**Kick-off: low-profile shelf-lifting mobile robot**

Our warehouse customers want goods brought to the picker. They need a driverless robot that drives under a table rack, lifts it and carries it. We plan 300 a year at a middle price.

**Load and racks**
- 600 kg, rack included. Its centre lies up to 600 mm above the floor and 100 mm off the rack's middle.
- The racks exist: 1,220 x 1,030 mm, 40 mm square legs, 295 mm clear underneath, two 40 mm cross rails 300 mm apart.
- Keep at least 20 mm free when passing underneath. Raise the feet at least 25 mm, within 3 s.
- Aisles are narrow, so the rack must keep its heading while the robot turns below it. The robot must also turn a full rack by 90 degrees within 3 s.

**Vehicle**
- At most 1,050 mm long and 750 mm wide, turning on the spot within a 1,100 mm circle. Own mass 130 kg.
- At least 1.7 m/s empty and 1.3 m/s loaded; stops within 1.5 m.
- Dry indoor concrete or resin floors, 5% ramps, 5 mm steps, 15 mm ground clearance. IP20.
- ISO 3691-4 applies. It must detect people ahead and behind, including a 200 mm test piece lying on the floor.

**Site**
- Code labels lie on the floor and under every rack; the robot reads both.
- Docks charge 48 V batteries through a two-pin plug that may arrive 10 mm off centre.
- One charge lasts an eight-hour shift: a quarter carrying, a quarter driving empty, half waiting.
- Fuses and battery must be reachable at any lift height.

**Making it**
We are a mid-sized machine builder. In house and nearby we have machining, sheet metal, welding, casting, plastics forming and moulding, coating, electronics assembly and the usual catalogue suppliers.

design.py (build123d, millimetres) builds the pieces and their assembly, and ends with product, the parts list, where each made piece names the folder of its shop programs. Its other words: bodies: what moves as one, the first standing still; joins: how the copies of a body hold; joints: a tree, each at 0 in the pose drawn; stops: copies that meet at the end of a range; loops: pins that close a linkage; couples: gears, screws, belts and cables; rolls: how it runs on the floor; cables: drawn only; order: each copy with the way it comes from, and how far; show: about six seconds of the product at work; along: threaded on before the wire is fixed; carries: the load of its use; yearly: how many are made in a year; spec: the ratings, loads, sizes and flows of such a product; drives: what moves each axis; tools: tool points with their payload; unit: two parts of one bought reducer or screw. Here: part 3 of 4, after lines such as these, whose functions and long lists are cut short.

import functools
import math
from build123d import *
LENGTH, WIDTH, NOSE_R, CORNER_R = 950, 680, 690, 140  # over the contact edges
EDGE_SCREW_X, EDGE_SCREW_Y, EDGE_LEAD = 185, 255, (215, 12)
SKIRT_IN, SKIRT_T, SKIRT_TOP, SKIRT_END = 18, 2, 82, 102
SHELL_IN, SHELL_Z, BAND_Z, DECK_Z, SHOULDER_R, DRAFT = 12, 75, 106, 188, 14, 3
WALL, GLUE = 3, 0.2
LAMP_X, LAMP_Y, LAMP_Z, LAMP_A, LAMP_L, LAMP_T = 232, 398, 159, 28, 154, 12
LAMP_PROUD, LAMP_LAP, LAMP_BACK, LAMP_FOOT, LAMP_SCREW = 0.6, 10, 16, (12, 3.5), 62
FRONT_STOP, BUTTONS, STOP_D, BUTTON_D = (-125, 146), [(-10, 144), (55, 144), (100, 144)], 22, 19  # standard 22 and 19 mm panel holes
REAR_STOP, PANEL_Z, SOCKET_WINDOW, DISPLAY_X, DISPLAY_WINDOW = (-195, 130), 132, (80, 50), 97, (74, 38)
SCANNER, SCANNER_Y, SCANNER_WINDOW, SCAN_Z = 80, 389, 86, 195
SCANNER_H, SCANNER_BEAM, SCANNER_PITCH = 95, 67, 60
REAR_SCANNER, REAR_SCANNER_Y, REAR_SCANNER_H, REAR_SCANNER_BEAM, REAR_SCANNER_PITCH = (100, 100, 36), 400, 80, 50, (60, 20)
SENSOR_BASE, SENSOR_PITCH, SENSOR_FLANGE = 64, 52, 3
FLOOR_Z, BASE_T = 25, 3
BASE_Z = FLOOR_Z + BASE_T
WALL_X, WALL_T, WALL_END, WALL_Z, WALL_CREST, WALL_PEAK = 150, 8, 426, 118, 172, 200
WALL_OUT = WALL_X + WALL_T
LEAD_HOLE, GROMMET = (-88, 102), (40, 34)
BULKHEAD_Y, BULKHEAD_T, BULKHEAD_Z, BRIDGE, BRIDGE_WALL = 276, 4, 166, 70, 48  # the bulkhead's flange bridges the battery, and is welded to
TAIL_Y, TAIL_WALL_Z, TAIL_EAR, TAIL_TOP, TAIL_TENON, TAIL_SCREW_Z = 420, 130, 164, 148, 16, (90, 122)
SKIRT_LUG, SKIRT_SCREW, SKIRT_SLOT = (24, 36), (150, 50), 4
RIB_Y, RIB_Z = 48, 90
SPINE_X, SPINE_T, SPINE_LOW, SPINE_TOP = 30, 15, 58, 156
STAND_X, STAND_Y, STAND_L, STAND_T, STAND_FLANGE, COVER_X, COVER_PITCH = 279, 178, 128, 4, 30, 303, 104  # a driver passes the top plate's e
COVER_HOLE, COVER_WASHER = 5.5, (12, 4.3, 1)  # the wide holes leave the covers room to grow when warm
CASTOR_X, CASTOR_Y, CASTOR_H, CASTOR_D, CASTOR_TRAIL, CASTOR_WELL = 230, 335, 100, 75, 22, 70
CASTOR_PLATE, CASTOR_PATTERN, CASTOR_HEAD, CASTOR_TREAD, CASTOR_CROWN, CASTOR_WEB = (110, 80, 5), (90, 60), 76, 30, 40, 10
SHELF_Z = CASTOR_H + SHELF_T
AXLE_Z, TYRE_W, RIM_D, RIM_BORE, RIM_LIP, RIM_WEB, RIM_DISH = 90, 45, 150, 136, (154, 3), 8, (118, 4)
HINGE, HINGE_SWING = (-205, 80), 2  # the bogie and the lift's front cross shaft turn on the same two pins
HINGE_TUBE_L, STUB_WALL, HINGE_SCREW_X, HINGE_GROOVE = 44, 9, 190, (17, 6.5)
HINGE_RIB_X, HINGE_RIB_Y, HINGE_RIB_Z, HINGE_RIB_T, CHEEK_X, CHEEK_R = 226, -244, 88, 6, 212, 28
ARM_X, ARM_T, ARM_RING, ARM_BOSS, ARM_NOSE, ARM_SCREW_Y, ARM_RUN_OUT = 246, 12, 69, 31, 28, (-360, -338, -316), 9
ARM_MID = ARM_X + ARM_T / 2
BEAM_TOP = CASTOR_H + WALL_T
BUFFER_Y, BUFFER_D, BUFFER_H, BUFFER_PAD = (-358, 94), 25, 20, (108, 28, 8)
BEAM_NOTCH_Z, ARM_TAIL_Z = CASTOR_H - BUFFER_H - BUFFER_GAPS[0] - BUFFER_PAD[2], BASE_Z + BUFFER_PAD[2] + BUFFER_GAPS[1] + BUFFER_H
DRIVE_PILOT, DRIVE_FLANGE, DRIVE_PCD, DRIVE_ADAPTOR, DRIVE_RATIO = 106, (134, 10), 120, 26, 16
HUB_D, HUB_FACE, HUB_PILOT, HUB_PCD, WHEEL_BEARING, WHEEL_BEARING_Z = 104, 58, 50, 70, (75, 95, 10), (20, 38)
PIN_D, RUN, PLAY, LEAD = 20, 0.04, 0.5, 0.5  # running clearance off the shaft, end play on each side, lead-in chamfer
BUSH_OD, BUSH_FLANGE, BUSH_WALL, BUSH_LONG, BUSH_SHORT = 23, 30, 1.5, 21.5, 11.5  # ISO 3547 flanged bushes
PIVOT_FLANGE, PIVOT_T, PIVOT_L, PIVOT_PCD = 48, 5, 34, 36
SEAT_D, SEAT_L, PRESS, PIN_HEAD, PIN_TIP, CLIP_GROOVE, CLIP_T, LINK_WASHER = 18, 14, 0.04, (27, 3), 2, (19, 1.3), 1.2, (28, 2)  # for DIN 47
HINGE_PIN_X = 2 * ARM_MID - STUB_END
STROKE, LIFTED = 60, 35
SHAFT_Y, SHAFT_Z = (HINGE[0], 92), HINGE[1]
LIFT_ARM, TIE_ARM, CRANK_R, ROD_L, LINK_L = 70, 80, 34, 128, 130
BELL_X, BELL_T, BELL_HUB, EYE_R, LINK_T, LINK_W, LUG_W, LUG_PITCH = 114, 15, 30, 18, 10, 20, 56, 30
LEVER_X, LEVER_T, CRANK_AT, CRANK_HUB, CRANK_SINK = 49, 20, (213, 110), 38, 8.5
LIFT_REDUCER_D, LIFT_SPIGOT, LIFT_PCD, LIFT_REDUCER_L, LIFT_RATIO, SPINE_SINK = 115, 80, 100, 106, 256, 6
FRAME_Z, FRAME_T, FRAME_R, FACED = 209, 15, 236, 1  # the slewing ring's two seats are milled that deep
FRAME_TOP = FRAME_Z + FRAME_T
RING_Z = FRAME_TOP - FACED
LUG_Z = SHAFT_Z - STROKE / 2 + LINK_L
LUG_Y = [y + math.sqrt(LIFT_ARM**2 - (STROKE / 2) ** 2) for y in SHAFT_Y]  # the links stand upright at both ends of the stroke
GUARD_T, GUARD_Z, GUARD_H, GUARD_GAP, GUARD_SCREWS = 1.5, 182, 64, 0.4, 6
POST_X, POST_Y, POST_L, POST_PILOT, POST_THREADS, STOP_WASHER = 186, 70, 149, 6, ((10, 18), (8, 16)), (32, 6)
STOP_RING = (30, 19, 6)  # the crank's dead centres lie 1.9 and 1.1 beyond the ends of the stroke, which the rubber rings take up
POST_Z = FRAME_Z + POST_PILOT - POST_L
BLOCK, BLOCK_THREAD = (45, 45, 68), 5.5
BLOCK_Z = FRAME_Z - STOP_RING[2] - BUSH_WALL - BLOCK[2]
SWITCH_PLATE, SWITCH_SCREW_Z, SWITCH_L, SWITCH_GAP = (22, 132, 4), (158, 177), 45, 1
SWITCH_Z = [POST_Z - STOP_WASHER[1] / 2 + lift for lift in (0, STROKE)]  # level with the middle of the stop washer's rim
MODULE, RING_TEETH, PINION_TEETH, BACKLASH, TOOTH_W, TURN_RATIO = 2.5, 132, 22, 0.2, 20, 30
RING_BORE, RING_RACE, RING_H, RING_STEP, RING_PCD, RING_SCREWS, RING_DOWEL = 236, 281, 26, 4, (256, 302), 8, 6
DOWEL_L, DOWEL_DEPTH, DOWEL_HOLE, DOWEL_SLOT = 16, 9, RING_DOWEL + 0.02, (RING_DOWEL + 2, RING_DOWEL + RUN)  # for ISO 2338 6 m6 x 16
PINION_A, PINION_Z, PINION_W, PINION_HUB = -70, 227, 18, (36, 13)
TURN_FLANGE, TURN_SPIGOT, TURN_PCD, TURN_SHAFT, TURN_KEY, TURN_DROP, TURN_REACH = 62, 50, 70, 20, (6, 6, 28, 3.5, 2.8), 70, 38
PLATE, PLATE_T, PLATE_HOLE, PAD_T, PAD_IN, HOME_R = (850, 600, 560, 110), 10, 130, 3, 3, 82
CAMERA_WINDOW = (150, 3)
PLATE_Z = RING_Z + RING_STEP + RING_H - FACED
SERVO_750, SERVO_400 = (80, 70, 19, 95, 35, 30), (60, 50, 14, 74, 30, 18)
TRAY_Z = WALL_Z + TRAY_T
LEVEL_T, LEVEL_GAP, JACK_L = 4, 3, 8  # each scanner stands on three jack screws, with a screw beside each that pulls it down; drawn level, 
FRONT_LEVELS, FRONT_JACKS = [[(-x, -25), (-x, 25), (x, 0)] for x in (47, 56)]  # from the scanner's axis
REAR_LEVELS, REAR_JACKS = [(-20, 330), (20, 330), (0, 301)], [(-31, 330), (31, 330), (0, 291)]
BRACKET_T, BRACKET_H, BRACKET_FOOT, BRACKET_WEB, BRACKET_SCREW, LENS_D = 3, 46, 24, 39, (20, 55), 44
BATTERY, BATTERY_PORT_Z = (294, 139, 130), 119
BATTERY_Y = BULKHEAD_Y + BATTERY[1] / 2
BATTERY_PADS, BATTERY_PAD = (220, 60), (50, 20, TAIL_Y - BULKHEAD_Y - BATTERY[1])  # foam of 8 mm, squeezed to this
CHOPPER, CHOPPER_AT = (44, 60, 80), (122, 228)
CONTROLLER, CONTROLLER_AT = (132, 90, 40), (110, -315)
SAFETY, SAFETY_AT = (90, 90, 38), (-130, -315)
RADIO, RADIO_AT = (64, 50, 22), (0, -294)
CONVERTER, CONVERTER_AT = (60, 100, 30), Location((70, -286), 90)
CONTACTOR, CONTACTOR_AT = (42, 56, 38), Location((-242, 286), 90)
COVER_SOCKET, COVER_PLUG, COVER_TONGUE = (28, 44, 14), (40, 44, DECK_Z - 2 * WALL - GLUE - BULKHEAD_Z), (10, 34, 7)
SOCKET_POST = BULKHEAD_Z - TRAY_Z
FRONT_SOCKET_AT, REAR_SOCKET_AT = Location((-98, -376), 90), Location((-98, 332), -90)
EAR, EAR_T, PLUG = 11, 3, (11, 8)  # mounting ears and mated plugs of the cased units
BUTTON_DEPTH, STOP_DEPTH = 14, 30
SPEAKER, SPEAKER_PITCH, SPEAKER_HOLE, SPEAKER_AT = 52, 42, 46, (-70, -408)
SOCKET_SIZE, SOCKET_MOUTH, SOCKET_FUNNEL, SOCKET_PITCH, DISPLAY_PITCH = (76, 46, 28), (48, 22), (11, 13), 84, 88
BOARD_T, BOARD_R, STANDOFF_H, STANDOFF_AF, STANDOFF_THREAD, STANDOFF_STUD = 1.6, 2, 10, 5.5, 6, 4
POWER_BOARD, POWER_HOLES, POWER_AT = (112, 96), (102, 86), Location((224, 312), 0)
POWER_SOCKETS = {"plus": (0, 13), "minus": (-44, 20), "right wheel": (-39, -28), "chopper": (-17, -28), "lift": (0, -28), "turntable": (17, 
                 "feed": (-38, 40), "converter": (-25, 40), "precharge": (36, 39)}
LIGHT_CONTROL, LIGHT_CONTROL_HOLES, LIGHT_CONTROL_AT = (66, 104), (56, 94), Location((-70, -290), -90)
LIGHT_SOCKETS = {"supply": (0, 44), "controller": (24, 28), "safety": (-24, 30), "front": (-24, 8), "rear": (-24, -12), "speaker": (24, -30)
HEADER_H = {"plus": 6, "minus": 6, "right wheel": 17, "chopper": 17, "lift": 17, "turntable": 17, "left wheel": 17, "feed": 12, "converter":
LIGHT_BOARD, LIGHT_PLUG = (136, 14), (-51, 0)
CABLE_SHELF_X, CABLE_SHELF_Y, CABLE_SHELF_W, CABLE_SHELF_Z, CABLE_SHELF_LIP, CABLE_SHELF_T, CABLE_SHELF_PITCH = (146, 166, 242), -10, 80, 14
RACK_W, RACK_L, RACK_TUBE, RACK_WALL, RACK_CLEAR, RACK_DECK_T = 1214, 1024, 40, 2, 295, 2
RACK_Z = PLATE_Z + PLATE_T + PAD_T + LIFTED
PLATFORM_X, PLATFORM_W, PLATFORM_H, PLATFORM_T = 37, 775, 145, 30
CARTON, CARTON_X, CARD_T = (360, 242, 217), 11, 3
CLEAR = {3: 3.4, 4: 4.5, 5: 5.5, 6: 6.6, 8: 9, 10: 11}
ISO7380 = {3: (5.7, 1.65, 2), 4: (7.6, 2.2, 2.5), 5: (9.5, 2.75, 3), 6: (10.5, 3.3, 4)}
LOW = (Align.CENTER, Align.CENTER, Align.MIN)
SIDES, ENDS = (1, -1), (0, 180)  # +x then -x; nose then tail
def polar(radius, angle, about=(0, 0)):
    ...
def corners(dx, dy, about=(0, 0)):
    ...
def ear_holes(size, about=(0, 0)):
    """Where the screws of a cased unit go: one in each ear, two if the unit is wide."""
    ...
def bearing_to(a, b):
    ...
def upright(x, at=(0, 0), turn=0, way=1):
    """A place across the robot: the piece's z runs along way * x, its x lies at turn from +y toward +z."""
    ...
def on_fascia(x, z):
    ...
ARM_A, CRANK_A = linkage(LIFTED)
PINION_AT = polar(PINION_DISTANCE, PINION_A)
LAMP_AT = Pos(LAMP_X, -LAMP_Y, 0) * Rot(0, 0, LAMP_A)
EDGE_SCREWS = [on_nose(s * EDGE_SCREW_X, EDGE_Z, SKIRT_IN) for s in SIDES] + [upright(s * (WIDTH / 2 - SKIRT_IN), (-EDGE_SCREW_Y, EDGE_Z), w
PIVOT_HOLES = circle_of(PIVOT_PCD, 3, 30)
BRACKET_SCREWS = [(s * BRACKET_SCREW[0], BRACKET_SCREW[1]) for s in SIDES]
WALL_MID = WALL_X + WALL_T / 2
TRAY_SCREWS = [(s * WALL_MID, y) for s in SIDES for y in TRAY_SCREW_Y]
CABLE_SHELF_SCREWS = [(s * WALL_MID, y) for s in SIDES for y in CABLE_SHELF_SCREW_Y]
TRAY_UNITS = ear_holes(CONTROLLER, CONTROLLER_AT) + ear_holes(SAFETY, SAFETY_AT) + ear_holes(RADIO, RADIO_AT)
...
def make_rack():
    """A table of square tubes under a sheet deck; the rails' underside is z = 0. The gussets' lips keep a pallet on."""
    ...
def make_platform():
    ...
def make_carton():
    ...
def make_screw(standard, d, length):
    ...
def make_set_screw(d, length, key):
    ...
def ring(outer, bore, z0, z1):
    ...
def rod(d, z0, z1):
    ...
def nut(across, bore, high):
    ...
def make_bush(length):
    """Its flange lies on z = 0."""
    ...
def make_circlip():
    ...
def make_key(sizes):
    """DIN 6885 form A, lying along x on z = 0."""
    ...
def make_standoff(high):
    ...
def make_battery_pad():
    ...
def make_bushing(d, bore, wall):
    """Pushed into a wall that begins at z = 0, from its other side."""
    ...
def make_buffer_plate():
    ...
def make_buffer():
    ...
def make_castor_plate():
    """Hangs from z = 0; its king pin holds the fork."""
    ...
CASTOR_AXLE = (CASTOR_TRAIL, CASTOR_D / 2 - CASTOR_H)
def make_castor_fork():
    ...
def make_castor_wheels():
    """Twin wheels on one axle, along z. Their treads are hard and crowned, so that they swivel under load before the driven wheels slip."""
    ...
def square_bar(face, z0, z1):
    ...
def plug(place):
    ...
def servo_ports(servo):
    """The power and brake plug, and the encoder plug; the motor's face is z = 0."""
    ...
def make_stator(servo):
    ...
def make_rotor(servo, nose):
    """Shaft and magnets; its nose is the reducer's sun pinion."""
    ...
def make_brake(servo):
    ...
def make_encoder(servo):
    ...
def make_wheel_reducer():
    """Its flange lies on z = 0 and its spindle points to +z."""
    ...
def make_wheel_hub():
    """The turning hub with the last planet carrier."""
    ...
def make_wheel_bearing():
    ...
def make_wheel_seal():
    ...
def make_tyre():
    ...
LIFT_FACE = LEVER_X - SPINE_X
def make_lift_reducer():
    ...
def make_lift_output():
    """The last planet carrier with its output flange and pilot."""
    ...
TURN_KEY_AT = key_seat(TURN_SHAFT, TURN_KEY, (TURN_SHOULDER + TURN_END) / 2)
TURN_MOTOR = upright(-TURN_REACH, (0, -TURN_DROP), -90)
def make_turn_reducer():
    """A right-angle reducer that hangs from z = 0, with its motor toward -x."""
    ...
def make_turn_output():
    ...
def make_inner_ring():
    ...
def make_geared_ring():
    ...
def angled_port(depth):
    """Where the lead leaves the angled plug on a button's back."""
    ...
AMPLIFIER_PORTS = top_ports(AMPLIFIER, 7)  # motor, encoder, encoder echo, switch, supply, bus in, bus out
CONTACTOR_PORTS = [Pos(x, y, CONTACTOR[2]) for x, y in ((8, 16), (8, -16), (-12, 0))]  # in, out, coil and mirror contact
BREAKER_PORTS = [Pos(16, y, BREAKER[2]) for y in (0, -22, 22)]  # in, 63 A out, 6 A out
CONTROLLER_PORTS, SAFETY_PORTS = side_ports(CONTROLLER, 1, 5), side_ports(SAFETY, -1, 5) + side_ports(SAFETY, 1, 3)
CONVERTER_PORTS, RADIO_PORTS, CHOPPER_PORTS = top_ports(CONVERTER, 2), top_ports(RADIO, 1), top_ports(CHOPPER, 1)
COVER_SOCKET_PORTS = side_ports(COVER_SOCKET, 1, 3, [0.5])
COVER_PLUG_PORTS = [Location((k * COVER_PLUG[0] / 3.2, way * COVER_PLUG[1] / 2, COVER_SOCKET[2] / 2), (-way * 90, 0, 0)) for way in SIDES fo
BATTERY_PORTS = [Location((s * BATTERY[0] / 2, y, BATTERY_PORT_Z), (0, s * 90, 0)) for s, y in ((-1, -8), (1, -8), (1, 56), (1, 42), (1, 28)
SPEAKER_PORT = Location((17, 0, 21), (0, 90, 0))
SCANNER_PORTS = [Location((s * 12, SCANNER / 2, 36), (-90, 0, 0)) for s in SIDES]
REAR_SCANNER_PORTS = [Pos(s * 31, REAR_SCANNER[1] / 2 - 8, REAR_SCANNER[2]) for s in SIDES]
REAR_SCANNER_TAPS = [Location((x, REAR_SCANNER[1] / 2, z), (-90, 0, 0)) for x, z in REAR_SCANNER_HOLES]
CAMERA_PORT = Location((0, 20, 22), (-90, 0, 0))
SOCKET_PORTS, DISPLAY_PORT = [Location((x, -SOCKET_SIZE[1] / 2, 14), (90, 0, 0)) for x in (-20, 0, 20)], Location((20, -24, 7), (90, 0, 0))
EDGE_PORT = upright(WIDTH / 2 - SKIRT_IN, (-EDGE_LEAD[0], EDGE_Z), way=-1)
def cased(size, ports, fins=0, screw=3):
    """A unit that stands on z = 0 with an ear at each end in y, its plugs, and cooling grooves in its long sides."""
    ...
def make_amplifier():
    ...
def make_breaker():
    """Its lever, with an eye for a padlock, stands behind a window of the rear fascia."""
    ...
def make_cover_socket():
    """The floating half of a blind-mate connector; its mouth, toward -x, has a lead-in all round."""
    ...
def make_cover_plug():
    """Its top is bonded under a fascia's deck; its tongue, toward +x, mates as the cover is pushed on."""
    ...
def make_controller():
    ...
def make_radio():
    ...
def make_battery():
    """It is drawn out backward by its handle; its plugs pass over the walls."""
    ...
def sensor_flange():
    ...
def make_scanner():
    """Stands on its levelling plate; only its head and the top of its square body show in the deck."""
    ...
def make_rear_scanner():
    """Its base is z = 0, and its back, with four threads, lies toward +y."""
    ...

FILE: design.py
def make_camera():
    """It looks toward -z through a ring of lamps."""
    with BuildPart() as camera:
        add(sensor_flange())
        add(square_bar(40, SENSOR_FLANGE, 36))
        add(turned([(0, -2), (16, -2), (20, -5), (LENS_D, -5), (LENS_D, 0), (0, 0)]))
        add(plug(CAMERA_PORT))
    return camera.part


def panel_unit(size, pitch, ports):
    with BuildPart() as unit:
        Box(pitch + 10, size[1] - 6, EAR_T, align=LOW)
        with Locations((0, 0, 1)):
            Box(*size[:2], size[2] - 1, align=LOW)
        with Locations(*[(s * pitch / 2, 0) for s in SIDES]):
            Hole(CLEAR[3] / 2)
        add([plug(port) for port in ports])
    return unit.part


def make_charging_socket():
    """Its funnel takes a plug that comes 11 off the middle."""
    (reach, depth), front = SOCKET_FUNNEL, SOCKET_SIZE[2]
    with BuildPart() as socket:
        add(panel_unit(SOCKET_SIZE, SOCKET_PITCH, SOCKET_PORTS))
        for z, more in ((front, 2 * reach), (front - depth, 0)):
            with BuildSketch(Plane.XY.offset(z)):
                SlotOverall(SOCKET_MOUTH[0] + more, SOCKET_MOUTH[1] + more)
        loft(mode=Mode.SUBTRACT)
        with BuildSketch(Plane.XY.offset(EAR_T)):
            SlotOverall(*SOCKET_MOUTH)
            with GridLocations(22, 0, 2, 1):  # the two contact pins
                Circle(3.5, mode=Mode.SUBTRACT)
        extrude(amount=front - depth - EAR_T, mode=Mode.SUBTRACT)
    return socket.part


def make_display():
    with BuildPart() as display:
        add(panel_unit((78, 48, 14), DISPLAY_PITCH, [DISPLAY_PORT]))
        with Locations((0, 0, 14)):
            Box(68, 34, 1, mode=Mode.SUBTRACT)
    return display.part


def make_speaker():
    with BuildPart() as speaker:
        with BuildSketch():
            RectangleRounded(SPEAKER, SPEAKER, 5)
        extrude(amount=EAR_T)
        add(turned([(0, EAR_T), (SPEAKER_HOLE + 2, EAR_T), (28, 14), (36, 14), (36, 28), (0, 28)]))
        add(turned([(0, 0), (SPEAKER_HOLE, 0), (16, 9), (0, 7)]), mode=Mode.SUBTRACT)
        with Locations(*corners(SPEAKER_PITCH, SPEAKER_PITCH)):
            Hole(CLEAR[3] / 2)
        add(plug(SPEAKER_PORT))
    return speaker.part


def make_proximity_switch():
    """M8 x 1 barrel; its sensing face is z = 0."""
    return turned([(0, -SWITCH_L), (6, -SWITCH_L), (8, 3 - SWITCH_L), (8, 0), (0, 0)])


def make_stop_body():
    with BuildPart() as body:
        add(turned([(0, -BUTTON_DEPTH), (STOP_D, -BUTTON_DEPTH), (STOP_D, 0.2), (34, 0.2), (32, 3), (16.2, 3), (16.2, -6), (0, -6)]))
        add(square_bar(16, -STOP_DEPTH, -BUTTON_DEPTH))
        add(plug(Location((0, 0, -STOP_DEPTH), (180, 0, 0))))
    return body.part


def make_stop_head():
    with BuildPart() as head:
        add(turned([(0, -1), (16, -1), (16, 8), (30, 8), (30, 18), (0, 18)]))
        fillet(head.edges().group_by(Axis.Z)[-1], 6)
    return head.part


def make_push_button():
    """Its seal keeps the bezel just off the panel; a plug sits on its back."""
    return turned([(0, -BUTTON_DEPTH - PLUG[1]), (PLUG[0], -BUTTON_DEPTH - PLUG[1]), (PLUG[0], -BUTTON_DEPTH), (BUTTON_D, -BUTTON_DEPTH), (BUTTON_D, 0.2), (22, 0.2), (22, 1.2), (20.4, 2), (15, 2), (15, 1), (14.4, 1), (14.4, 2.3), (0, 2.3)])


# ---------------------------------------------------------------- places

UP = Pos(0, 0, LIFTED)
FLIP = Rot(180, 0, 0)
DRIVES = [upright(s * (ARM_X + ARM_T), (0, AXLE_Z), s * 90, s) for s in SIDES]
DRIVE_MOTORS = [at * Pos(0, 0, -DRIVE_ADAPTOR) for at in DRIVES]
RIMS = [at * Pos(0, 0, HUB_FACE) for at in DRIVES]
CASTORS = [Pos(s * CASTOR_X, t * CASTOR_Y, CASTOR_H) for t in (-1, 1) for s in SIDES]  # the first two are on the bogie
SHELVES = [Pos(0, 0, CASTOR_H), Pos(0, 0, SHELF_Z) * Rot(0, 180, 0)]
BUFFERS = [Pos(s * x, y, z) * FLIP for x, y, z in zip((WALL_MID, ARM_MID), BUFFER_Y, (CASTOR_H, ARM_TAIL_Z)) for s in SIDES]  # the first two are under the beam
BUFFER_PADS = [Location((s * WALL_MID, -CASTOR_Y, BEAM_NOTCH_Z), 90) for s in SIDES] + [Pos(s * (WALL_OUT + BUFFER_PAD[0] / 2), BUFFER_Y[1], BASE_Z) for s in SIDES]
HINGE_PINS = [upright(s * HINGE_PIN_X, HINGE, 0, s) for s in SIDES]
HINGE_SCREWS = [Pos(s * HINGE_SCREW_X, HINGE[0], HINGE[1] + HINGE_GROOVE[0] / 2 + 10) for s in SIDES]
GROMMETS = [upright(s * WALL_X, LEAD_HOLE, 0, s) for s in SIDES]
LIFT_DRIVE = upright(SPINE_X, CRANK_AT)
LIFT_MOTOR = LIFT_DRIVE * Pos(0, 0, -LIFT_REDUCER_L)
LIFT_OUTPUT = upright(SPINE_X, CRANK_AT, CRANK_A)
CRANK = LIFT_OUTPUT * Pos(0, 0, LIFT_FACE)
TURN_DRIVE = UP * Pos(*PINION_AT, FRAME_Z)

TURN_OUTPUT = TURN_DRIVE * Rot(0, 0, PINION_A + 180 + 180 / PINION_TEETH)
PINION = TURN_OUTPUT * Pos(0, 0, PINION_Z - FRAME_Z)
UP_CAMERA, DOWN_CAMERA = UP * Pos(0, 0, FRAME_Z) * FLIP, Pos(0, 0, BASE_Z + BRACKET_H) * Rot(0, 0, 180)
SCANNERS = [Pos(0, -SCANNER_Y, SCAN_Z - SCANNER_BEAM), Pos(0, REAR_SCANNER_Y, HANGER_TOP) * FLIP]
LEVEL_FACES = [Pos(0, -SCANNER_Y, TRAY_Z), Pos(0, 0, BULKHEAD_Z)]
JACKS = [face * Pos(x, y, JACK_L) for face, jacks in zip(LEVEL_FACES, (FRONT_JACKS, REAR_JACKS)) for x, y in jacks]
LAMPS = [Rot(0, 0, a) * Pos(0, 0, LAMP_Z) * Rot(0, b, 0) * LAMP_AT for a in ENDS for b in (0, 180)]
LIGHT_BOARDS = [at * Pos(0, LAMP_BACK + LAMP_FOOT[1] + BOARD_T, 0) * Rot(90, 0, 0) for at in LAMPS]
STOPS = [on_fascia(*FRONT_STOP), Rot(0, 0, 180) * on_fascia(*REAR_STOP)]
PUSH_BUTTONS = [on_fascia(*at) for at in BUTTONS]
TAIL = Location((0, TAIL_Y + BULKHEAD_T, 0), (90, 0, 0))
PANEL = Location(Plane((0, TAIL_Y + BULKHEAD_T, PANEL_Z), x_dir=(-1, 0, 0), z_dir=(0, 1, 0)))
SOCKET, DISPLAY = PANEL, PANEL * Pos(-DISPLAY_X, 0, 0)
SWITCH_FACE = POST_Y + BLOCK[1] / 2 + SWITCH_PLATE[2]
SWITCHES = [Location((POST_X, POST_Y + STOP_WASHER[0] / 2 + SWITCH_GAP, z), (90, 0, 0)) for z in SWITCH_Z] + [UP * Pos(-HOME_R, 0, PLATE_Z - ISO7380[6][1] - SWITCH_GAP)]
CASED = {"Controller": Pos(*CONTROLLER_AT, TRAY_Z), "Safety": Pos(*SAFETY_AT, TRAY_Z), "Radio": Pos(*RADIO_AT, TRAY_Z), "Converter": Pos(0, 0, BASE_Z) * CONVERTER_AT, "Battery": Pos(0, BATTERY_Y, BASE_Z),
         "Contactor": Pos(0, 0, SHELF_Z) * CONTACTOR_AT, "Breaker": Pos(0, 0, SHELF_Z) * BREAKER_AT, "Chopper": Pos(*CHOPPER_AT, BASE_Z),
         "Power": Pos(0, 0, SHELF_Z + STANDOFF_H) * POWER_AT, "Lights": Pos(0, 0, BASE_Z + STANDOFF_H) * LIGHT_CONTROL_AT}
BOARD_POSTS = [Pos(*at, z) for posts, z in ((LIGHT_POSTS, BASE_Z), (POWER_POSTS, SHELF_Z)) for at in posts]
COVER_SOCKETS = [Pos(0, 0, BULKHEAD_Z) * at for at in (FRONT_SOCKET_AT, REAR_SOCKET_AT)]
COVER_PLUGS = [at * Pos(-(COVER_SOCKET[0] + COVER_PLUG[0]) / 2, 0, 0) for at in COVER_SOCKETS]

# The linkage in the robot's y and z, front shaft first
LIFT_TIPS = [polar(LIFT_ARM, ARM_A, (y, SHAFT_Z)) for y in SHAFT_Y]
TIE_TIPS = [polar(TIE_ARM, ARM_A + 90, (y, SHAFT_Z)) for y in SHAFT_Y]
LUGS = [(y, LUG_Z + LIFTED) for y in LUG_Y]
LEVER_TIP, CRANK_TIP = polar(TIE_ARM, ARM_A + 90, (SHAFT_Y[1], SHAFT_Z)), polar(CRANK_R, CRANK_A, CRANK_AT)
# Each bar: x of the plates' face that it runs on, the way it lies from that face, and its two pins
BARS = [(s * BELL_X, -s, tip, lug) for tip, lug in zip(LIFT_TIPS, LUGS) for s in SIDES] + [(s * (BELL_X + BELL_T), s, *TIE_TIPS) for s in SIDES] + [(LEVER_X + LEVER_T, 1, LEVER_TIP, CRANK_TIP)]
BAR_GAP = BUSH_WALL + PLAY
BAR_PLACES = [upright(x + way * BAR_GAP, a, bearing_to(a, b), way) for x, way, a, b in BARS]
BAR_BUSHES = [upright(x + way * BAR_GAP, at, 0, -way) for x, way, *pins in BARS for at in pins]
LINK_PINS = [upright(x, at, 0, way) for x, way, *pins in BARS for at in pins]  # the last two are the crank rod's
CIRCLIPS = [at * Pos(0, 0, GROOVE_Z + (CLIP_GROOVE[1] - CLIP_T) / 2) for at in LINK_PINS]
TUBES = [*[(s * ARM_MID, HINGE_TUBE_L / 2, HINGE) for s in SIDES], *[(0, SHAFT_END, (y, SHAFT_Z)) for y in SHAFT_Y]]
TUBE_BUSHES = [upright(middle + s * half, at, 0, s) for middle, half, at in TUBES for s in SIDES]
PIVOTS = [upright(s * WALL_OUT, (SHAFT_Y[1], SHAFT_Z), 90 - s * 90, s) for s in SIDES]

COVER_SEATS = [Pos(s * COVER_X, t * (STAND_Y + way * COVER_PITCH / 2), z) for way, z in ((1, DECK_Z), (-1, DECK_Z + WALL)) for t in (-1, 1) for s in SIDES]  # shells, then top cover; front first
RACK = Pos(0, 0, RACK_Z)
PLATFORM = RACK * Pos(PLATFORM_X, 0, RACK_TUBE + RACK_DECK_T)


def at_holes(places, holes, z):
    return [place * Pos(x, y, z) for place in places for x, y in holes]


def plate_x(s, x, thickness):
    """Where a plate begins that lies from x outward on side s."""
    return x if s > 0 else -x - thickness


# name: standard, diameter, length, places. Those of covers and lamps have a nylon patch and get 0.5 N m; the rest are set with threadlocker.
SCREWS = {
    "Pivot screw": ("ISO4762", 5, 12, at_holes(PIVOTS, PIVOT_HOLES, PIVOT_T)),
    "Arm screw": ("ISO4762", 6, 35, at_holes([Pos()], ARM_HOLES, BEAM_TOP + ARM_NOSE)),
    "Front castor screw": ("ISO4762", 8, 12, at_holes([at * FLIP for at in CASTORS[:2]], CASTOR_HOLES, CASTOR_PLATE[2])),
    "Rear castor screw": ("ISO4762", 8, 12, at_holes([at * FLIP for at in CASTORS[2:]], CASTOR_HOLES, CASTOR_PLATE[2])),
    "Drive screw": ("ISO4762", 6, 20, at_holes(DRIVES, DRIVE_HOLES, DRIVE_FLANGE[1])),
    "Wheel screw": ("ISO7380", 6, 16, at_holes(RIMS, HUB_HOLES, RIM_WEB)),
    "Lift reducer screw": ("ISO4762", 8, 25, at_holes([LIFT_DRIVE], LIFT_HOLES, SPINE_T - SPINE_SINK)),
    "Crank screw": ("ISO4762", 8, 25, at_holes([CRANK], CRANK_HOLES, LEVER_T - CRANK_SINK)),
    "Lug screw": ("ISO10642", 6, 25, at_holes([UP], LUG_HOLES, FRAME_TOP)),
    "Post screw": ("ISO4762", 10, 25, at_holes([UP], POSTS, FRAME_TOP)),
    "Stop screw": ("ISO4762", 8, 20, [at * FLIP for at in at_holes([UP], POSTS, POST_Z - STOP_WASHER[1])]),
    "Switch plate screw": ("ISO4762", 4, 8, [Location((POST_X, SWITCH_FACE, z), (-90, 0, 0)) for z in SWITCH_SCREW_Z]),
    "Turn reducer screw": ("ISO10642", 5, 25, at_holes([TURN_DRIVE], TURN_HOLES, FRAME_T)),
    "Pinion screw": ("ISO7380", 5, 12, [PINION * Pos(0, 0, PINION_W + 1.5)]),
    "Ring screw": ("ISO4762", 8, 30, at_holes([UP], INNER_RING_HOLES, RING_Z + RING_H - 9)),
    "Plate screw": ("ISO10642", 8, 25, at_holes([UP], OUTER_RING_HOLES, PLATE_Z + PLATE_T)),
    "Home target": ("ISO7380", 6, 10, [UP * Pos(-HOME_R, 0, PLATE_Z) * FLIP]),
    "Guard screw": ("ISO7380", 4, 10, [UP * Pos(0, 0, FRAME_Z) * at * Pos(0, 0, GUARD_T) for at in GUARD_TAPS]),
    "Sensor screw": ("ISO4762", 3, 6, at_holes([DOWN_CAMERA], SENSOR_HOLES, SENSOR_FLANGE)),
    "Camera screw": ("ISO4762", 3, 10, at_holes([UP_CAMERA], SENSOR_HOLES, SENSOR_FLANGE)),
    "Scanner screw": ("ISO10642", 4, 10, at_holes([SCANNERS[0] * FLIP], SCANNER_HOLES, LEVEL_T)),
    "Hanger screw": ("ISO7380", 4, 10, [SCANNERS[1] * at * Pos(0, 0, LEVEL_T) for at in REAR_SCANNER_TAPS]),
    "Levelling screw": ("ISO4762", 4, 12, [at for face, holes in zip(LEVEL_FACES, (FRONT_LEVELS, REAR_LEVELS)) for at in at_holes([face], holes, LEVEL_GAP + LEVEL_T)]),
    "Bracket screw": ("ISO4762", 3, 6, at_holes([Pos(0, 0, BASE_Z) * Rot(0, 0, 180)], BRACKET_SCREWS, BRACKET_T)),
    "Tray screw": ("ISO4762", 4, 10, at_holes([Pos()], TRAY_SCREWS, TRAY_Z) + at_holes([Pos()], CABLE_SHELF_SCREWS, WALL_CREST + CABLE_SHELF_T)),
    "Unit screw": ("ISO4762", 3, 6, at_holes([Pos()], BASE_UNITS, BASE_Z + EAR_T) + at_holes([Pos()], TRAY_UNITS, TRAY_Z + EAR_T) + at_holes(COVER_SOCKETS, ear_holes(COVER_SOCKET), EAR_T)),
    "Shelf screw": ("ISO4762", 4, 10, at_holes([Pos()], SHELF_UNITS, SHELF_Z + EAR_T)),
    "Panel screw": ("ISO7380", 3, 6, [at * Pos(s * pitch / 2, 0, EAR_T) for at, pitch in ((SOCKET, SOCKET_PITCH), (DISPLAY, DISPLAY_PITCH)) for s in SIDES]),
    "Board screw": ("ISO7380", 3, 6, [at * Pos(0, 0, STANDOFF_H + BOARD_T) for at in BOARD_POSTS]),
    "Light screw": ("ISO7380", 3, 8, [at * Pos(s * LAMP_SCREW, 0, 0) * FLIP for at in LIGHT_BOARDS for s in SIDES]),
    "Tail screw": ("ISO4762", 4, 12, [at * FLIP for at in at_holes([TAIL], TAIL_HOLES, 0)]),
    "Skirt screw": ("ISO7380", 5, 10, [upright(s * (WIDTH / 2 - SKIRT_IN), SKIRT_SCREW, 0, s) for s in SIDES]),
    "Edge screw": ("ISO7380", 4, 6, [Rot(0, 0, a) * at * Pos(0, 0, -SKIRT_T) * FLIP for a in ENDS for at in EDGE_SCREWS]),
    "Shell screw": ("ISO7380", 4, 8, at_holes(COVER_SEATS[:4], [(0, 0)], COVER_WASHER[2])),
    "Cover screw": ("ISO7380", 4, 12, at_holes(COVER_SEATS[4:], [(0, 0)], COVER_WASHER[2])),
}


def placed(piece, *places):
    return [place * piece for place in places]


def screws(name):
    *size, places = SCREWS[name]
    return placed(make_screw(*size), *places)


if __name__ == "__main__":
    both_ends = [Rot(0, 0, a) for a in ENDS]
    small_motors = [LIFT_MOTOR, TURN_DRIVE * TURN_MOTOR]
    assembly = Compound(children=[
        Pos(0, 0, FLOOR_Z) * make_base_plate(),  # Base plate-1
        *placed(make_side_wall(), *[upright(plate_x(s, WALL_X, WALL_T)) for s in SIDES]),  # Side wall
        Location((0, HINGE_RIB_Y, BASE_Z), (90, 0, 0)) * make_hinge_rib(),  # Hinge rib-1
        *placed(make_hinge_cheek(), *[upright(plate_x(s, CHEEK_X, WALL_T)) for s in SIDES]),  # Hinge cheek
        *placed(make_hinge_stub(), *[upright(0, HINGE, 90, s) for s in SIDES]),  # Hinge stub
        *placed(make_buffer_pad(), *BUFFER_PADS),  # Buffer pad
        Pos() * make_bulkhead(),  # Bulkhead-1
        Location((0, RIB_Y + BULKHEAD_T, BASE_Z), (90, 0, 0)) * make_cross_rib(),  # Cross rib-1
        upright(SPINE_X) * make_spine(),  # Spine-1
        *placed(make_castor_shelf(), *SHELVES),  # Castor shelf
        *placed(make_cover_stand(), *[Pos(s * STAND_X, t * STAND_Y, BASE_Z) * Rot(0, 0, -s * 90) for s in SIDES for t in SIDES]),  # Cover stand
        *placed(make_skirt_lug(), *[upright(plate_x(s, WIDTH / 2 - SKIRT_IN - SKIRT_T - WALL_T, WALL_T)) for s in SIDES]),  # Skirt lug
        both_ends[0] * make_skirt(),  # Skirt-1
        both_ends[1] * make_tail_skirt(),  # Tail skirt-1
        TAIL * make_tail_plate(),  # Tail plate-1
        Pos(0, 0, FLOOR_Z) * make_tail_floor(),  # Tail floor-1
        *placed(make_bogie_arm(), *[upright(plate_x(s, ARM_X, ARM_T)) for s in SIDES]),  # Bogie arm
        *placed(make_hinge_tube(), *[upright(s * ARM_MID, HINGE) for s in SIDES]),  # Hinge tube
        *placed(make_hinge_pin(), *HINGE_PINS),  # Hinge pin
        *placed(make_set_screw(6, 10, 3), *HINGE_SCREWS),  # Hinge set screw
        Pos(0, 0, CASTOR_H) * make_bogie_beam(),  # Bogie beam-1
        *placed(make_pivot_pin(), *PIVOTS),  # Pivot pin
        *placed(make_bush(BUSH_LONG), *TUBE_BUSHES, *[Pos(s * POST_X, POST_Y, BLOCK_Z) * end for s in SIDES for end in (Pos(0, 0, BLOCK[2]), FLIP)]),  # Long bush
        *placed(make_buffer_plate(), *BUFFERS),  # Buffer stud
        *placed(make_buffer(), *BUFFERS),  # Buffer
        *placed(make_castor_plate(), *CASTORS),  # Castor plate
        *placed(make_castor_fork(), *CASTORS),  # Castor fork
        *placed(make_castor_wheels(), *[at * upright(0, CASTOR_AXLE) for at in CASTORS]),  # Castor wheels
        *placed(make_wheel_reducer(), *DRIVES),  # Wheel reducer
        *placed(make_wheel_hub(), *DRIVES),  # Wheel hub
        *placed(make_wheel_bearing(), *[at * Pos(0, 0, z) for at in DRIVES for z in WHEEL_BEARING_Z]),  # Wheel bearing
        *placed(make_wheel_seal(), *DRIVES),  # Wheel seal
        *placed(make_stator(SERVO_750), *DRIVE_MOTORS),  # Drive stator
        *placed(make_rotor(SERVO_750, DRIVE_ADAPTOR + 11), *DRIVE_MOTORS),  # Drive rotor
        *placed(make_brake(SERVO_750), *DRIVE_MOTORS),  # Drive brake
        *placed(make_encoder(SERVO_750), *DRIVE_MOTORS),  # Drive encoder
        *placed(make_wheel_rim(), *RIMS),  # Wheel rim
        *placed(make_tyre(), *[at * Pos(0, 0, RIM_WEB + RIM_DISH[1]) for at in RIMS]),  # Tyre
        LIFT_DRIVE * make_lift_reducer(),  # Lift reducer-1
        LIFT_OUTPUT * make_lift_output(),  # Lift output shaft-1
        LIFT_MOTOR * make_stator(SERVO_400),  # Lift stator-1
        LIFT_MOTOR * make_rotor(SERVO_400, LIFT_REDUCER_L - 71),  # Lift rotor-1
        LIFT_MOTOR * make_brake(SERVO_400),  # Lift brake-1
        LIFT_MOTOR * make_encoder(SERVO_400),  # Lift encoder-1
        CRANK * make_crank(),  # Crank-1
        *placed(make_cross_shaft(), *[upright(0, (y, SHAFT_Z), ARM_A) for y in SHAFT_Y]),  # Cross shaft
        *placed(make_bell_crank(), *[upright(plate_x(s, BELL_X, BELL_T), (y, SHAFT_Z), ARM_A) for y in SHAFT_Y for s in SIDES]),  # Bell crank
        upright(LEVER_X, (SHAFT_Y[1], SHAFT_Z), ARM_A) * make_drive_lever(),  # Drive lever-1
        *placed(make_lift_link(), *BAR_PLACES[:4]),  # Lift link
        *placed(make_tie_rod(), *BAR_PLACES[4:6]),  # Tie rod
        BAR_PLACES[6] * make_crank_rod(),  # Crank rod-1
        *placed(make_bush(BUSH_SHORT), *BAR_BUSHES),  # Short bush
        *placed(make_link_pin(), *LINK_PINS[:-2]),  # Link pin
        *placed(make_rod_pin(), *LINK_PINS[-2:]),  # Rod pin
        *placed(ring(LINK_WASHER[0], PIN_D + 0.06, 0, LINK_WASHER[1]), *at_holes(LINK_PINS, [(0, 0)], JOURNAL)),  # Link washer
        *placed(make_circlip(), *CIRCLIPS),  # Circlip
        UP * Pos(0, 0, FRAME_Z) * make_lift_frame(),  # Lift frame-1
        *placed(make_lift_lug(), *[upright(plate_x(s, BELL_X, BELL_T), at) for at in LUGS for s in SIDES]),  # Lift lug
        *placed(make_guard(), *[UP * Pos(0, 0, GUARD_Z) * end for end in both_ends]),  # Guard
        *placed(make_guide_block(), Pos(POST_X, POST_Y, BLOCK_Z), Pos(-POST_X, POST_Y, BLOCK_Z) * Rot(0, 0, 180)),  # Guide block
        *placed(make_guide_post(), *at_holes([UP], POSTS, POST_Z)),  # Guide post
        *placed(make_stop_washer(), *at_holes([UP], POSTS, POST_Z - STOP_WASHER[1])),  # Stop washer
        *placed(ring(*STOP_RING[:2], 0, STOP_RING[2]), *at_holes([UP], POSTS, FRAME_Z - STOP_RING[2]), *at_holes([UP], POSTS, POST_Z)),  # Stop ring
        Location((POST_X, SWITCH_FACE, 0), (90, 0, 0)) * make_switch_plate(),  # Switch plate-1
        *placed(make_proximity_switch(), *SWITCHES),  # Proximity switch
        *placed(nut(13, 8, 4), *[Location((POST_X, SWITCH_FACE, z), (-90, 0, 0)) for z in SWITCH_Z], UP * Pos(-HOME_R, 0, FRAME_TOP)),  # Switch nut
        TURN_DRIVE * make_turn_reducer(),  # Turn reducer-1
        TURN_OUTPUT * make_turn_output(),  # Turn output shaft-1
        small_motors[1] * make_stator(SERVO_400),  # Turn stator-1
        small_motors[1] * make_rotor(SERVO_400, TURN_REACH - 23),  # Turn rotor-1
        small_motors[1] * make_brake(SERVO_400),  # Turn brake-1
        small_motors[1] * make_encoder(SERVO_400),  # Turn encoder-1
        TURN_OUTPUT * TURN_KEY_AT * make_key(TURN_KEY),  # Pinion key-1
        PINION * make_pinion(),  # Pinion-1
        PINION * Pos(0, 0, PINION_W) * ring(25, 5.3, 0, 1.5),  # Pinion washer-1
        UP * Pos(0, 0, RING_Z) * make_inner_ring(),  # Slewing inner ring-1
        UP * Pos(0, 0, RING_Z) * make_geared_ring(),  # Slewing geared ring-1
        *placed(rod(RING_DOWEL, 0, DOWEL_L), *at_holes([UP], RING_DOWELS, RING_Z - DOWEL_L / 2)),  # Ring dowel
        UP * Pos(0, 0, PLATE_Z) * make_top_plate(),  # Top plate-1
        UP * Pos(0, 0, PLATE_Z + PLATE_T) * make_pad(),  # Pad-1
        UP * Pos(0, 0, PLATE_Z - CAMERA_WINDOW[1]) * make_camera_window(),  # Camera window-1
        Pos(0, 0, WALL_Z) * make_tray(),  # Tray-1
        *placed(make_cable_shelf(), *[Location((0, CABLE_SHELF_Y), -s * 90) for s in SIDES]),  # Cable shelf
        *placed(make_bushing(EDGE_LEAD[1], 6, SKIRT_T), *[end * EDGE_PORT for end in both_ends]),  # Cable bushing
        *placed(make_bushing(*GROMMET, WALL_T), *GROMMETS),  # Wall bushing
        Pos(0, 0, BASE_Z) * Rot(0, 0, 180) * make_sensor_bracket(),  # Sensor bracket-1
        *placed(make_battery_pad(), *[at * FLIP for at in at_holes([TAIL], corners(*BATTERY_PADS, (0, BASE_Z + BATTERY[2] / 2)), BULKHEAD_T)]),  # Battery pad
        CASED["Battery"] * make_battery(),  # Battery-1
        *placed(make_amplifier(), *at_holes([Pos()], AMPLIFIERS, BASE_Z)),  # Servo amplifier
        CASED["Controller"] * make_controller(),  # Controller-1
        CASED["Safety"] * cased(SAFETY, SAFETY_PORTS),  # Safety controller-1
        CASED["Radio"] * make_radio(),  # Radio-1
        CASED["Converter"] * cased(CONVERTER, CONVERTER_PORTS, 8),  # Converter-1
        CASED["Chopper"] * cased(CHOPPER, CHOPPER_PORTS, 5),  # Brake chopper-1
        CASED["Contactor"] * cased(CONTACTOR, CONTACTOR_PORTS, screw=4),  # Contactor-1

        CASED["Breaker"] * make_breaker(),  # Main breaker-1
        CASED["Power"] * make_power_board(),  # Power board-1
        CASED["Lights"] * make_light_control_board(),  # Light control board-1
        *placed(make_standoff(STANDOFF_H), *BOARD_POSTS),  # Standoff
        *placed(make_standoff(SOCKET_POST), *at_holes([Pos()], SOCKET_POSTS, TRAY_Z)),  # Socket standoff
        *placed(make_cover_socket(), *COVER_SOCKETS),  # Cover socket
        *placed(make_cover_plug(), *COVER_PLUGS),  # Cover plug
        SCANNERS[0] * make_scanner(),  # Laser scanner-1
        SCANNERS[0] * FLIP * make_levelling_plate(),  # Levelling plate-1
        SCANNERS[1] * make_rear_scanner(),  # Rear scanner-1
        Pos() * make_scanner_hanger(),  # Scanner hanger-1
        *placed(make_set_screw(4, JACK_L, 2), *JACKS),  # Jack screw
        *placed(make_camera(), UP_CAMERA, DOWN_CAMERA),  # Code camera
        Pos(*SPEAKER_AT, BASE_Z) * make_speaker(),  # Speaker-1
        SOCKET * make_charging_socket(),  # Charging socket-1
        DISPLAY * make_display(),  # Display-1
        *placed(make_edge_carrier(), *both_ends),  # Edge carrier
        *placed(make_contact_edge(), *both_ends),  # Contact edge
        *placed(make_shell(), *both_ends),  # Shell
        both_ends[0] * make_front_fascia(),  # Front fascia-1
        both_ends[1] * make_rear_fascia(),  # Rear fascia-1
        Pos() * make_top_cover(),  # Top cover-1
        *placed(make_light_guide(), *LAMPS),  # Light guide
        *placed(make_light_board(), *LIGHT_BOARDS),  # Light board
        *placed(make_stop_body(), *STOPS),  # Stop button body
        *placed(make_stop_head(), *STOPS),  # Stop button head
        *placed(nut(26, STOP_D, 4), *[at * Pos(0, 0, -WALL - 0.15) * FLIP for at in STOPS]),  # Stop button nut
        *placed(make_push_button(), *PUSH_BUTTONS),  # Push button
        *placed(nut(22, BUTTON_D, 3), *[at * Pos(0, 0, -WALL - 0.1) * FLIP for at in PUSH_BUTTONS]),  # Push button nut
        *screws("Pivot screw"),  # Pivot screw
        *screws("Arm screw"),  # Arm screw
        *screws("Front castor screw"),  # Front castor screw
        *screws("Rear castor screw"),  # Rear castor screw
        *screws("Drive screw"),  # Drive screw
        *screws("Wheel screw"),  # Wheel screw
        *screws("Lift reducer screw"),  # Lift reducer screw
        *screws("Crank screw"),  # Crank screw
        *screws("Lug screw"),  # Lug screw
        *screws("Post screw"),  # Post screw
        *screws("Stop screw"),  # Stop screw
        *screws("Switch plate screw"),  # Switch plate screw
        *screws("Turn reducer screw"),  # Turn reducer screw
        *screws("Pinion screw"),  # Pinion screw
        *screws("Ring screw"),  # Ring screw
        *screws("Plate screw"),  # Plate screw
        *screws("Home target"),  # Home target
        *screws("Guard screw"),  # Guard screw
        *screws("Sensor screw"),  # Sensor screw
        *screws("Camera screw"),  # Camera screw
        *screws("Scanner screw"),  # Scanner screw
        *screws("Hanger screw"),  # Hanger screw
        *screws("Levelling screw"),  # Levelling screw
        *screws("Bracket screw"),  # Bracket screw
        *screws("Tray screw"),  # Tray screw
        *screws("Unit screw"),  # Unit screw
        *screws("Shelf screw"),  # Shelf screw
        *screws("Panel screw"),  # Panel screw
        *screws("Board screw"),  # Board screw
        *screws("Light screw"),  # Light screw
        *screws("Tail screw"),  # Tail screw
        *screws("Skirt screw"),  # Skirt screw
        *screws("Edge screw"),  # Edge screw
        *placed(ring(*COVER_WASHER[:2], 0, COVER_WASHER[2]), *COVER_SEATS),  # Cover washer
        *screws("Shell screw"),  # Shell screw
        *screws("Cover screw"),  # Cover screw
        RACK * make_rack(),  # Rack-1
        PLATFORM * make_platform(),  # Platform-1
        *placed(make_carton(), *[at for tier in (0, 1) for at in at_holes([PLATFORM], corners(CARTON[0] + 2, CARTON[1] + 2, (CARTON_X - PLATFORM_X, 0)), PLATFORM_H + tier * CARTON[2])]),  # Carton
    ])


# ---------------------------------------------------------------- harness


def sockets(unit, ports, tip=PLUG[1]):
    """Where leads leave a unit; each place's z points along its lead."""
    return [unit * port * Pos(0, 0, tip) for port in ports]


def on_board(name, points):
    return {key: CASED[name] * Pos(*at, BOARD_T + HEADER_H.get(key, 8)) for key, at in points.items()}


def tie(at, way):
    """The last point at which a lead is tied to the frame; it heads that way from there."""
    return Location(Plane(at, z_dir=-Vector(way)))


BATTERY_LEADS, BREAKER_LEADS, CONTACTOR_LEADS, CHOPPER_LEADS, CONVERTER_LEADS, CONTROLLER_LEADS, SAFETY_LEADS, RADIO_LEADS = [sockets(CASED[name], ports) for name, ports in (
    ("Battery", BATTERY_PORTS), ("Breaker", BREAKER_PORTS), ("Contactor", CONTACTOR_PORTS), ("Chopper", CHOPPER_PORTS), ("Converter", CONVERTER_PORTS), ("Controller", CONTROLLER_PORTS), ("Safety", SAFETY_PORTS), ("Radio", RADIO_PORTS))]
TURN_AMP, LEFT_AMP, LIFT_AMP, RIGHT_AMP = [sockets(Pos(*at, BASE_Z), AMPLIFIER_PORTS) for at in AMPLIFIERS]
LEFT_MOTOR_LEADS, RIGHT_MOTOR_LEADS = [sockets(at, servo_ports(SERVO_750)) for at in DRIVE_MOTORS]
LIFT_MOTOR_LEADS, TURN_MOTOR_LEADS = [sockets(at, servo_ports(SERVO_400)) for at in (LIFT_MOTOR, TURN_DRIVE * TURN_MOTOR)]
POWER_LEADS, LIGHT_LEADS = on_board("Power", POWER_SOCKETS), on_board("Lights", LIGHT_SOCKETS)
SCANNER_LEADS, REAR_SCANNER_LEADS, CHARGE_LEADS = sockets(SCANNERS[0], SCANNER_PORTS), sockets(SCANNERS[1], REAR_SCANNER_PORTS), sockets(SOCKET, SOCKET_PORTS)
CAMERA_LEADS = [sockets(at, [CAMERA_PORT])[0] for at in (UP_CAMERA, DOWN_CAMERA)]
DISPLAY_LEAD, SPEAKER_LEAD = [sockets(at, [port])[0] for at, port in ((DISPLAY, DISPLAY_PORT), (Pos(*SPEAKER_AT, BASE_Z), SPEAKER_PORT))]
FRONT_SOCKET, REAR_SOCKET = [sockets(at, COVER_SOCKET_PORTS) for at in COVER_SOCKETS]
FRONT_PLUG, REAR_PLUG = [sockets(at, COVER_PLUG_PORTS) for at in COVER_PLUGS]
LAMP_LEADS, EDGE_LEADS = [at * Pos(*LIGHT_PLUG, -6) * FLIP for at in LIGHT_BOARDS], [Rot(0, 0, a) * EDGE_PORT for a in ENDS]
SWITCH_LEADS = [at * FLIP * Pos(0, 0, SWITCH_L) for at in SWITCHES]
STOP_LEADS, BUTTON_LEADS = [at * Rot(0, 0, 90) * angled_port(STOP_DEPTH) for at in STOPS], [at * angled_port(BUTTON_DEPTH) for at in PUSH_BUTTONS]
PLUS, MINUS, MOTOR, ENCODER, SIGNAL, ETHERNET, SAFE = "red rubber", "black rubber", "#d9731a rubber", "#2f8a4a rubber", "grey rubber", "#2f62b5 rubber", "#d9c22a rubber"


def lead(d, finish, start, end, runs, via, slack=None):
    """A lead that leaves both plugs straight for the two lengths in runs and is bent round the corners in via.

    slack names a moving body and a plug on it: end is then a tie, from which the lead hangs free to that plug.
    """
    path = [start.position, (start * Pos(0, 0, runs[0])).position, *map(Vector, via), (end * Pos(0, 0, runs[1])).position, end.position]
    legs = [b - a for a, b in zip(path, path[1:])]
    ways = [leg.normalized() for leg in legs]
    half = [0, *[math.tan(math.radians(a.get_angle(b)) / 2) + 1e-6 for a, b in zip(ways, ways[1:])], 0]
    through = []
    for k in range(1, len(path) - 1):
        radius = min(4 * d, legs[k - 1].length / (half[k - 1] + half[k]), legs[k].length / (half[k] + half[k + 1]))
        through.append((path[k] - ways[k - 1] * radius * half[k], ways[k - 1]))
        if half[k] > 0.4:
            inward = (ways[k] - ways[k - 1]).normalized()
            through.append((path[k] + inward * radius * (math.hypot(1, half[k]) - 1), (ways[k - 1] + ways[k]).normalized()))
        through.append((path[k] + ways[k] * radius * half[k], ways[k]))
    kept = [("frame", path[0], ways[0])]
    for at, way in through:
        if (at - kept[-1][1]).length > 2 and (at - path[-1]).length > 2:
            kept.append(("frame", at, way))
    kept.append(("frame", path[-1], ways[-1]))
    if slack:
        body, plug_at = slack
        kept.append((body, plug_at.position, plug_at.position - (plug_at * Pos(0, 0, 1)).position))
    return {"d": d, "finish": finish, "through": [[on, [round(v, 2) for v in at], [round(v, 3) for v in way]] for on, at, way in kept]}


CABLES = [
    # Battery, breaker, contactor and power board
    lead(7, PLUS, BATTERY_LEADS[0], BREAKER_LEADS[0], (14, 22), [(-182, 337, 176)]),
    lead(7, PLUS, BREAKER_LEADS[1], CONTACTOR_LEADS[0], (22, 22), []),
    lead(7, PLUS, CONTACTOR_LEADS[1], POWER_LEADS["plus"], (19, 15), [(-188, 285, 179), (143, 290, 178)]),
    lead(7, MINUS, BATTERY_LEADS[1], POWER_LEADS["minus"], (3, 20), []),
    lead(4, PLUS, BREAKER_LEADS[2], POWER_LEADS["feed"], (16, 36), [(-138, 320, 169), (-72, 263, 169), (125, 281, 171)]),
    # Charging pair and pilot
    lead(5.5, PLUS, CHARGE_LEADS[0], BATTERY_LEADS[2], (19, 17), [(150, 436, 86), (172, 426, 102)]),
    lead(5.5, MINUS, CHARGE_LEADS[1], BATTERY_LEADS[3], (26, 15), [(152, 431, 80), (177, 428, 94), (175, 412, 115)]),
    lead(3, SIGNAL, CHARGE_LEADS[2], BATTERY_LEADS[4], (31, 9), [(150, 432, 74), (168, 428, 79), (167, 414, 113)]),
    # Supplies of amplifiers and chopper
    lead(10, MINUS, POWER_LEADS["right wheel"], RIGHT_AMP[4], (39, 27), [(151, 267, 177), (5, 259, 174), (-172, 245, 171)]),
    lead(8, MINUS, POWER_LEADS["chopper"], CHOPPER_LEADS[0], (33, 24), []),
    lead(8, MINUS, POWER_LEADS["lift"], LIFT_AMP[4], (38, 24), [(192, 216, 141), (87, 199, 172), (-32, 188, 171)]),
    lead(8, MINUS, POWER_LEADS["turntable"], TURN_AMP[4], (31, 26), []),
    lead(10, MINUS, POWER_LEADS["left wheel"], LEFT_AMP[4], (29, 80), []),
    # Motors with their brakes, encoders, and the turntable's home switch
    lead(11, MOTOR, LEFT_AMP[0], tie((208, -93, 120), (0, 1, -2)), (28, 25), [(222, 96, 164), (208, -77, 172)], ("bogie", LEFT_MOTOR_LEADS[0])),
    lead(5, ENCODER, LEFT_AMP[1], tie((145, -77, 93), (-2, 0, -1)), (11, 3), [(231, 121, 152), (230, -50, 153), (172, -80, 97)], ("bogie", LEFT_MOTOR_LEADS[1])),
    lead(11, MOTOR, RIGHT_AMP[0], tie((-210, -93, 120), (0, 1, -2)), (30, 59), [(-213, 116, 164)], ("bogie", RIGHT_MOTOR_LEADS[0])),
    lead(5, ENCODER, RIGHT_AMP[1], tie((-146, -78, 94), (2, 0, -1)), (13, 17), [(-230, 120, 146), (-193, -52, 152)], ("bogie", RIGHT_MOTOR_LEADS[1])),
    lead(9, MOTOR, LIFT_AMP[0], LIFT_MOTOR_LEADS[0], (19, 23), [(-167, 194, 178)]),
    lead(5, ENCODER, LIFT_AMP[1], LIFT_MOTOR_LEADS[1], (44, 16), []),
    lead(9, MOTOR, TURN_AMP[0], tie((69, -83, 76), (-1, 1, 0)), (28, 12), [(212, -56, 155), (139, -92, 84)], ("lift frame", TURN_MOTOR_LEADS[0])),
    lead(5, ENCODER, TURN_AMP[1], tie((29, -92, 75), (-1, 1, 0)), (10, 8), [(231, 139, 145), (236, -51, 150), (179, -89, 108), (75, -96, 92)], ("lift frame", TURN_MOTOR_LEADS[1])),
    lead(3, SIGNAL, TURN_AMP[3], tie((-14, -91, 74), (-1, -2, 0)), (7, 7), [(226, 137, 151), (222, -47, 151), (175, -85, 113), (35, -84, 104)], ("lift frame", SWITCH_LEADS[2])),
    # Drive bus: CAN, 24 V for logic and brakes, and both torque-off channels
    lead(6, SAFE, SAFETY_LEADS[9], RIGHT_AMP[5], (20, 42), []),
    lead(6, SAFE, RIGHT_AMP[6], LIFT_AMP[5], (18, 21), []),
    lead(6, SAFE, LIFT_AMP[6], TURN_AMP[6], (16, 42), [(-43, 242, 166)]),
    lead(6, SAFE, TURN_AMP[5], LEFT_AMP[6], (19, 19), []),
    # 24 V, lamps and speaker
    lead(6, MINUS, POWER_LEADS["converter"], CONVERTER_LEADS[0], (22, 14), [(213, 179, 179), (209, 59, 174), (190, -129, 157), (166, -284, 101)]),
    lead(6, MINUS, CONVERTER_LEADS[1], LIGHT_LEADS["supply"], (18, 55), []),
    lead(5, MINUS, LIGHT_LEADS["controller"], CONTROLLER_LEADS[2], (10, 17), [(10, -280, 87), (198, -288, 116)]),
    lead(5, MINUS, LIGHT_LEADS["safety"], SAFETY_LEADS[12], (16, 11), [(-44, -254, 91), (-51, -245, 128)]),
    lead(4, SIGNAL, LIGHT_LEADS["speaker"], SPEAKER_LEAD, (14, 27), []),
    lead(4, SIGNAL, LIGHT_LEADS["front"], FRONT_SOCKET[2], (19, 25), [(-65, -250, 97), (-70, -255, 153), (-95, -300, 168)]),
    lead(4, SIGNAL, LIGHT_LEADS["rear"], REAR_SOCKET[2], (19, 23), [(-88, -253, 98), (-186, -251, 146), (-220, -193, 146), (-218, 142, 155), (-206, 198, 144), (-202, 250, 133), (-154, 274, 174)]),
    # Controller
    lead(5, ETHERNET, CONTROLLER_LEADS[5], SCANNER_LEADS[0], (18, 16), [(198, -321, 173)]),
    lead(5, ETHERNET, CONTROLLER_LEADS[7], REAR_SCANNER_LEADS[0], (6, 18), [(204, -311, 154), (197, 4, 154), (209, 51, 146), (203, 204, 146), (178, 293, 178), (78, 318, 178), (58, 353, 171)]),
    lead(5, ETHERNET, CONTROLLER_LEADS[4], tie((51, -101, 74), (-1, -2, 0)), (17, 9), [(187, -100, 105), (75, -90, 84)], ("lift frame", CAMERA_LEADS[0])),
    lead(5, ETHERNET, CONTROLLER_LEADS[3], CAMERA_LEADS[1], (22, 60), [(200, -102, 111)]),
    lead(5, ETHERNET, CONTROLLER_LEADS[6], RADIO_LEADS[0], (17, 16), [(198, -294, 165)]),
    lead(5, SIGNAL, CONTROLLER_LEADS[1], SAFETY_LEADS[14], (21, 3), [(188, -281, 166), (11, -286, 166)]),
    lead(4, SIGNAL, CONTROLLER_LEADS[9], BATTERY_LEADS[5], (13, 19), [(194, -61, 147), (210, 50, 155), (207, 246, 147), (172, 272, 153)]),  # CAN and on/off
    lead(4, SIGNAL, CONTROLLER_LEADS[8], DISPLAY_LEAD, (32, 15), [(189, -272, 156), (175, 23, 161), (165, 62, 107), (162, 410, 125), (177, 431, 116), (153, 429, 98)]),
    lead(3, SIGNAL, CONTROLLER_LEADS[0], FRONT_SOCKET[0], (17, 8), [(180, -339, 164), (20, -326, 174), (-38, -335, 175)]),  # start
    # Safety controller
    lead(5, SAFE, SAFETY_LEADS[13], SCANNER_LEADS[1], (28, 33), []),  # 24 V, safe outputs and field select
    lead(5, SAFE, SAFETY_LEADS[15], REAR_SCANNER_LEADS[1], (26, 19), [(-68, -286, 182), (-193, -246, 159), (-214, 189, 157), (-180, 248, 181), (-58, 277, 172), (-58, 348, 173)]),  # the same
    lead(5, SAFE, SAFETY_LEADS[11], FRONT_SOCKET[1], (31, 12), [(-59, -313, 176)]),  # stop button, reset and brake release
    lead(4, SAFE, SAFETY_LEADS[6], REAR_SOCKET[0], (8, 11), [(-218, -283, 151), (-234, -59, 151), (-234, 131, 150), (-196, 243, 155), (-159, 278, 173)]),  # stop button
    lead(3, SAFE, SAFETY_LEADS[0], EDGE_LEADS[0], (11, 59), [(-185, -288, 114), (167, -283, 114), (202, -265, 66), (240, -249, 49)]),
    lead(3, SAFE, SAFETY_LEADS[5], EDGE_LEADS[1], (6, 9), [(-217, -309, 158), (-219, 78, 159), (-262, 137, 147)]),
    lead(4, SAFE, SAFETY_LEADS[7], CONTACTOR_LEADS[2], (6, 19), [(-223, -278, 166)]),  # coil and mirror contact
    lead(3, SAFE, SAFETY_LEADS[4], POWER_LEADS["precharge"], (6, 23), [(-226, -264, 136), (-224, 249, 145), (-112, 262, 158), (142, 249, 164), (244, 270, 151)]),
    lead(4, ENCODER, SAFETY_LEADS[1], LEFT_AMP[2], (16, 41), [(-193, -332, 160), (202, -310, 166), (220, -31, 157)]),  # encoder echo
    lead(4, ENCODER, SAFETY_LEADS[8], RIGHT_AMP[2], (25, 53), []),  # encoder echo
    lead(3, SAFE, SAFETY_LEADS[2], SWITCH_LEADS[0], (13, 12), [(-184, -281, 111), (164, -281, 111), (164, -142, 111), (164, -26, 35), (165, 137, 41)]),
    lead(3, SAFE, SAFETY_LEADS[3], SWITCH_LEADS[1], (14, 14), [(-198, -320, 162), (195, -316, 171), (200, -89, 162), (209, 65, 161), (206, 130, 158)]),
    # Inside the covers
    lead(4, SAFE, FRONT_PLUG[1], STOP_LEADS[0], (17, 12), []),
    lead(3, SIGNAL, FRONT_PLUG[2], BUTTON_LEADS[0], (10, 10), [(-137, -404, 156), (-66, -417, 157), (-48, -431, 158)]),  # reset
    lead(3, SIGNAL, FRONT_PLUG[5], BUTTON_LEADS[1], (12, 5), [(-55, -431, 178), (31, -446, 171)]),  # brake release
    lead(3, SIGNAL, FRONT_PLUG[4], BUTTON_LEADS[2], (6, 9), [(-45, -432, 169), (38, -438, 164)]),  # start
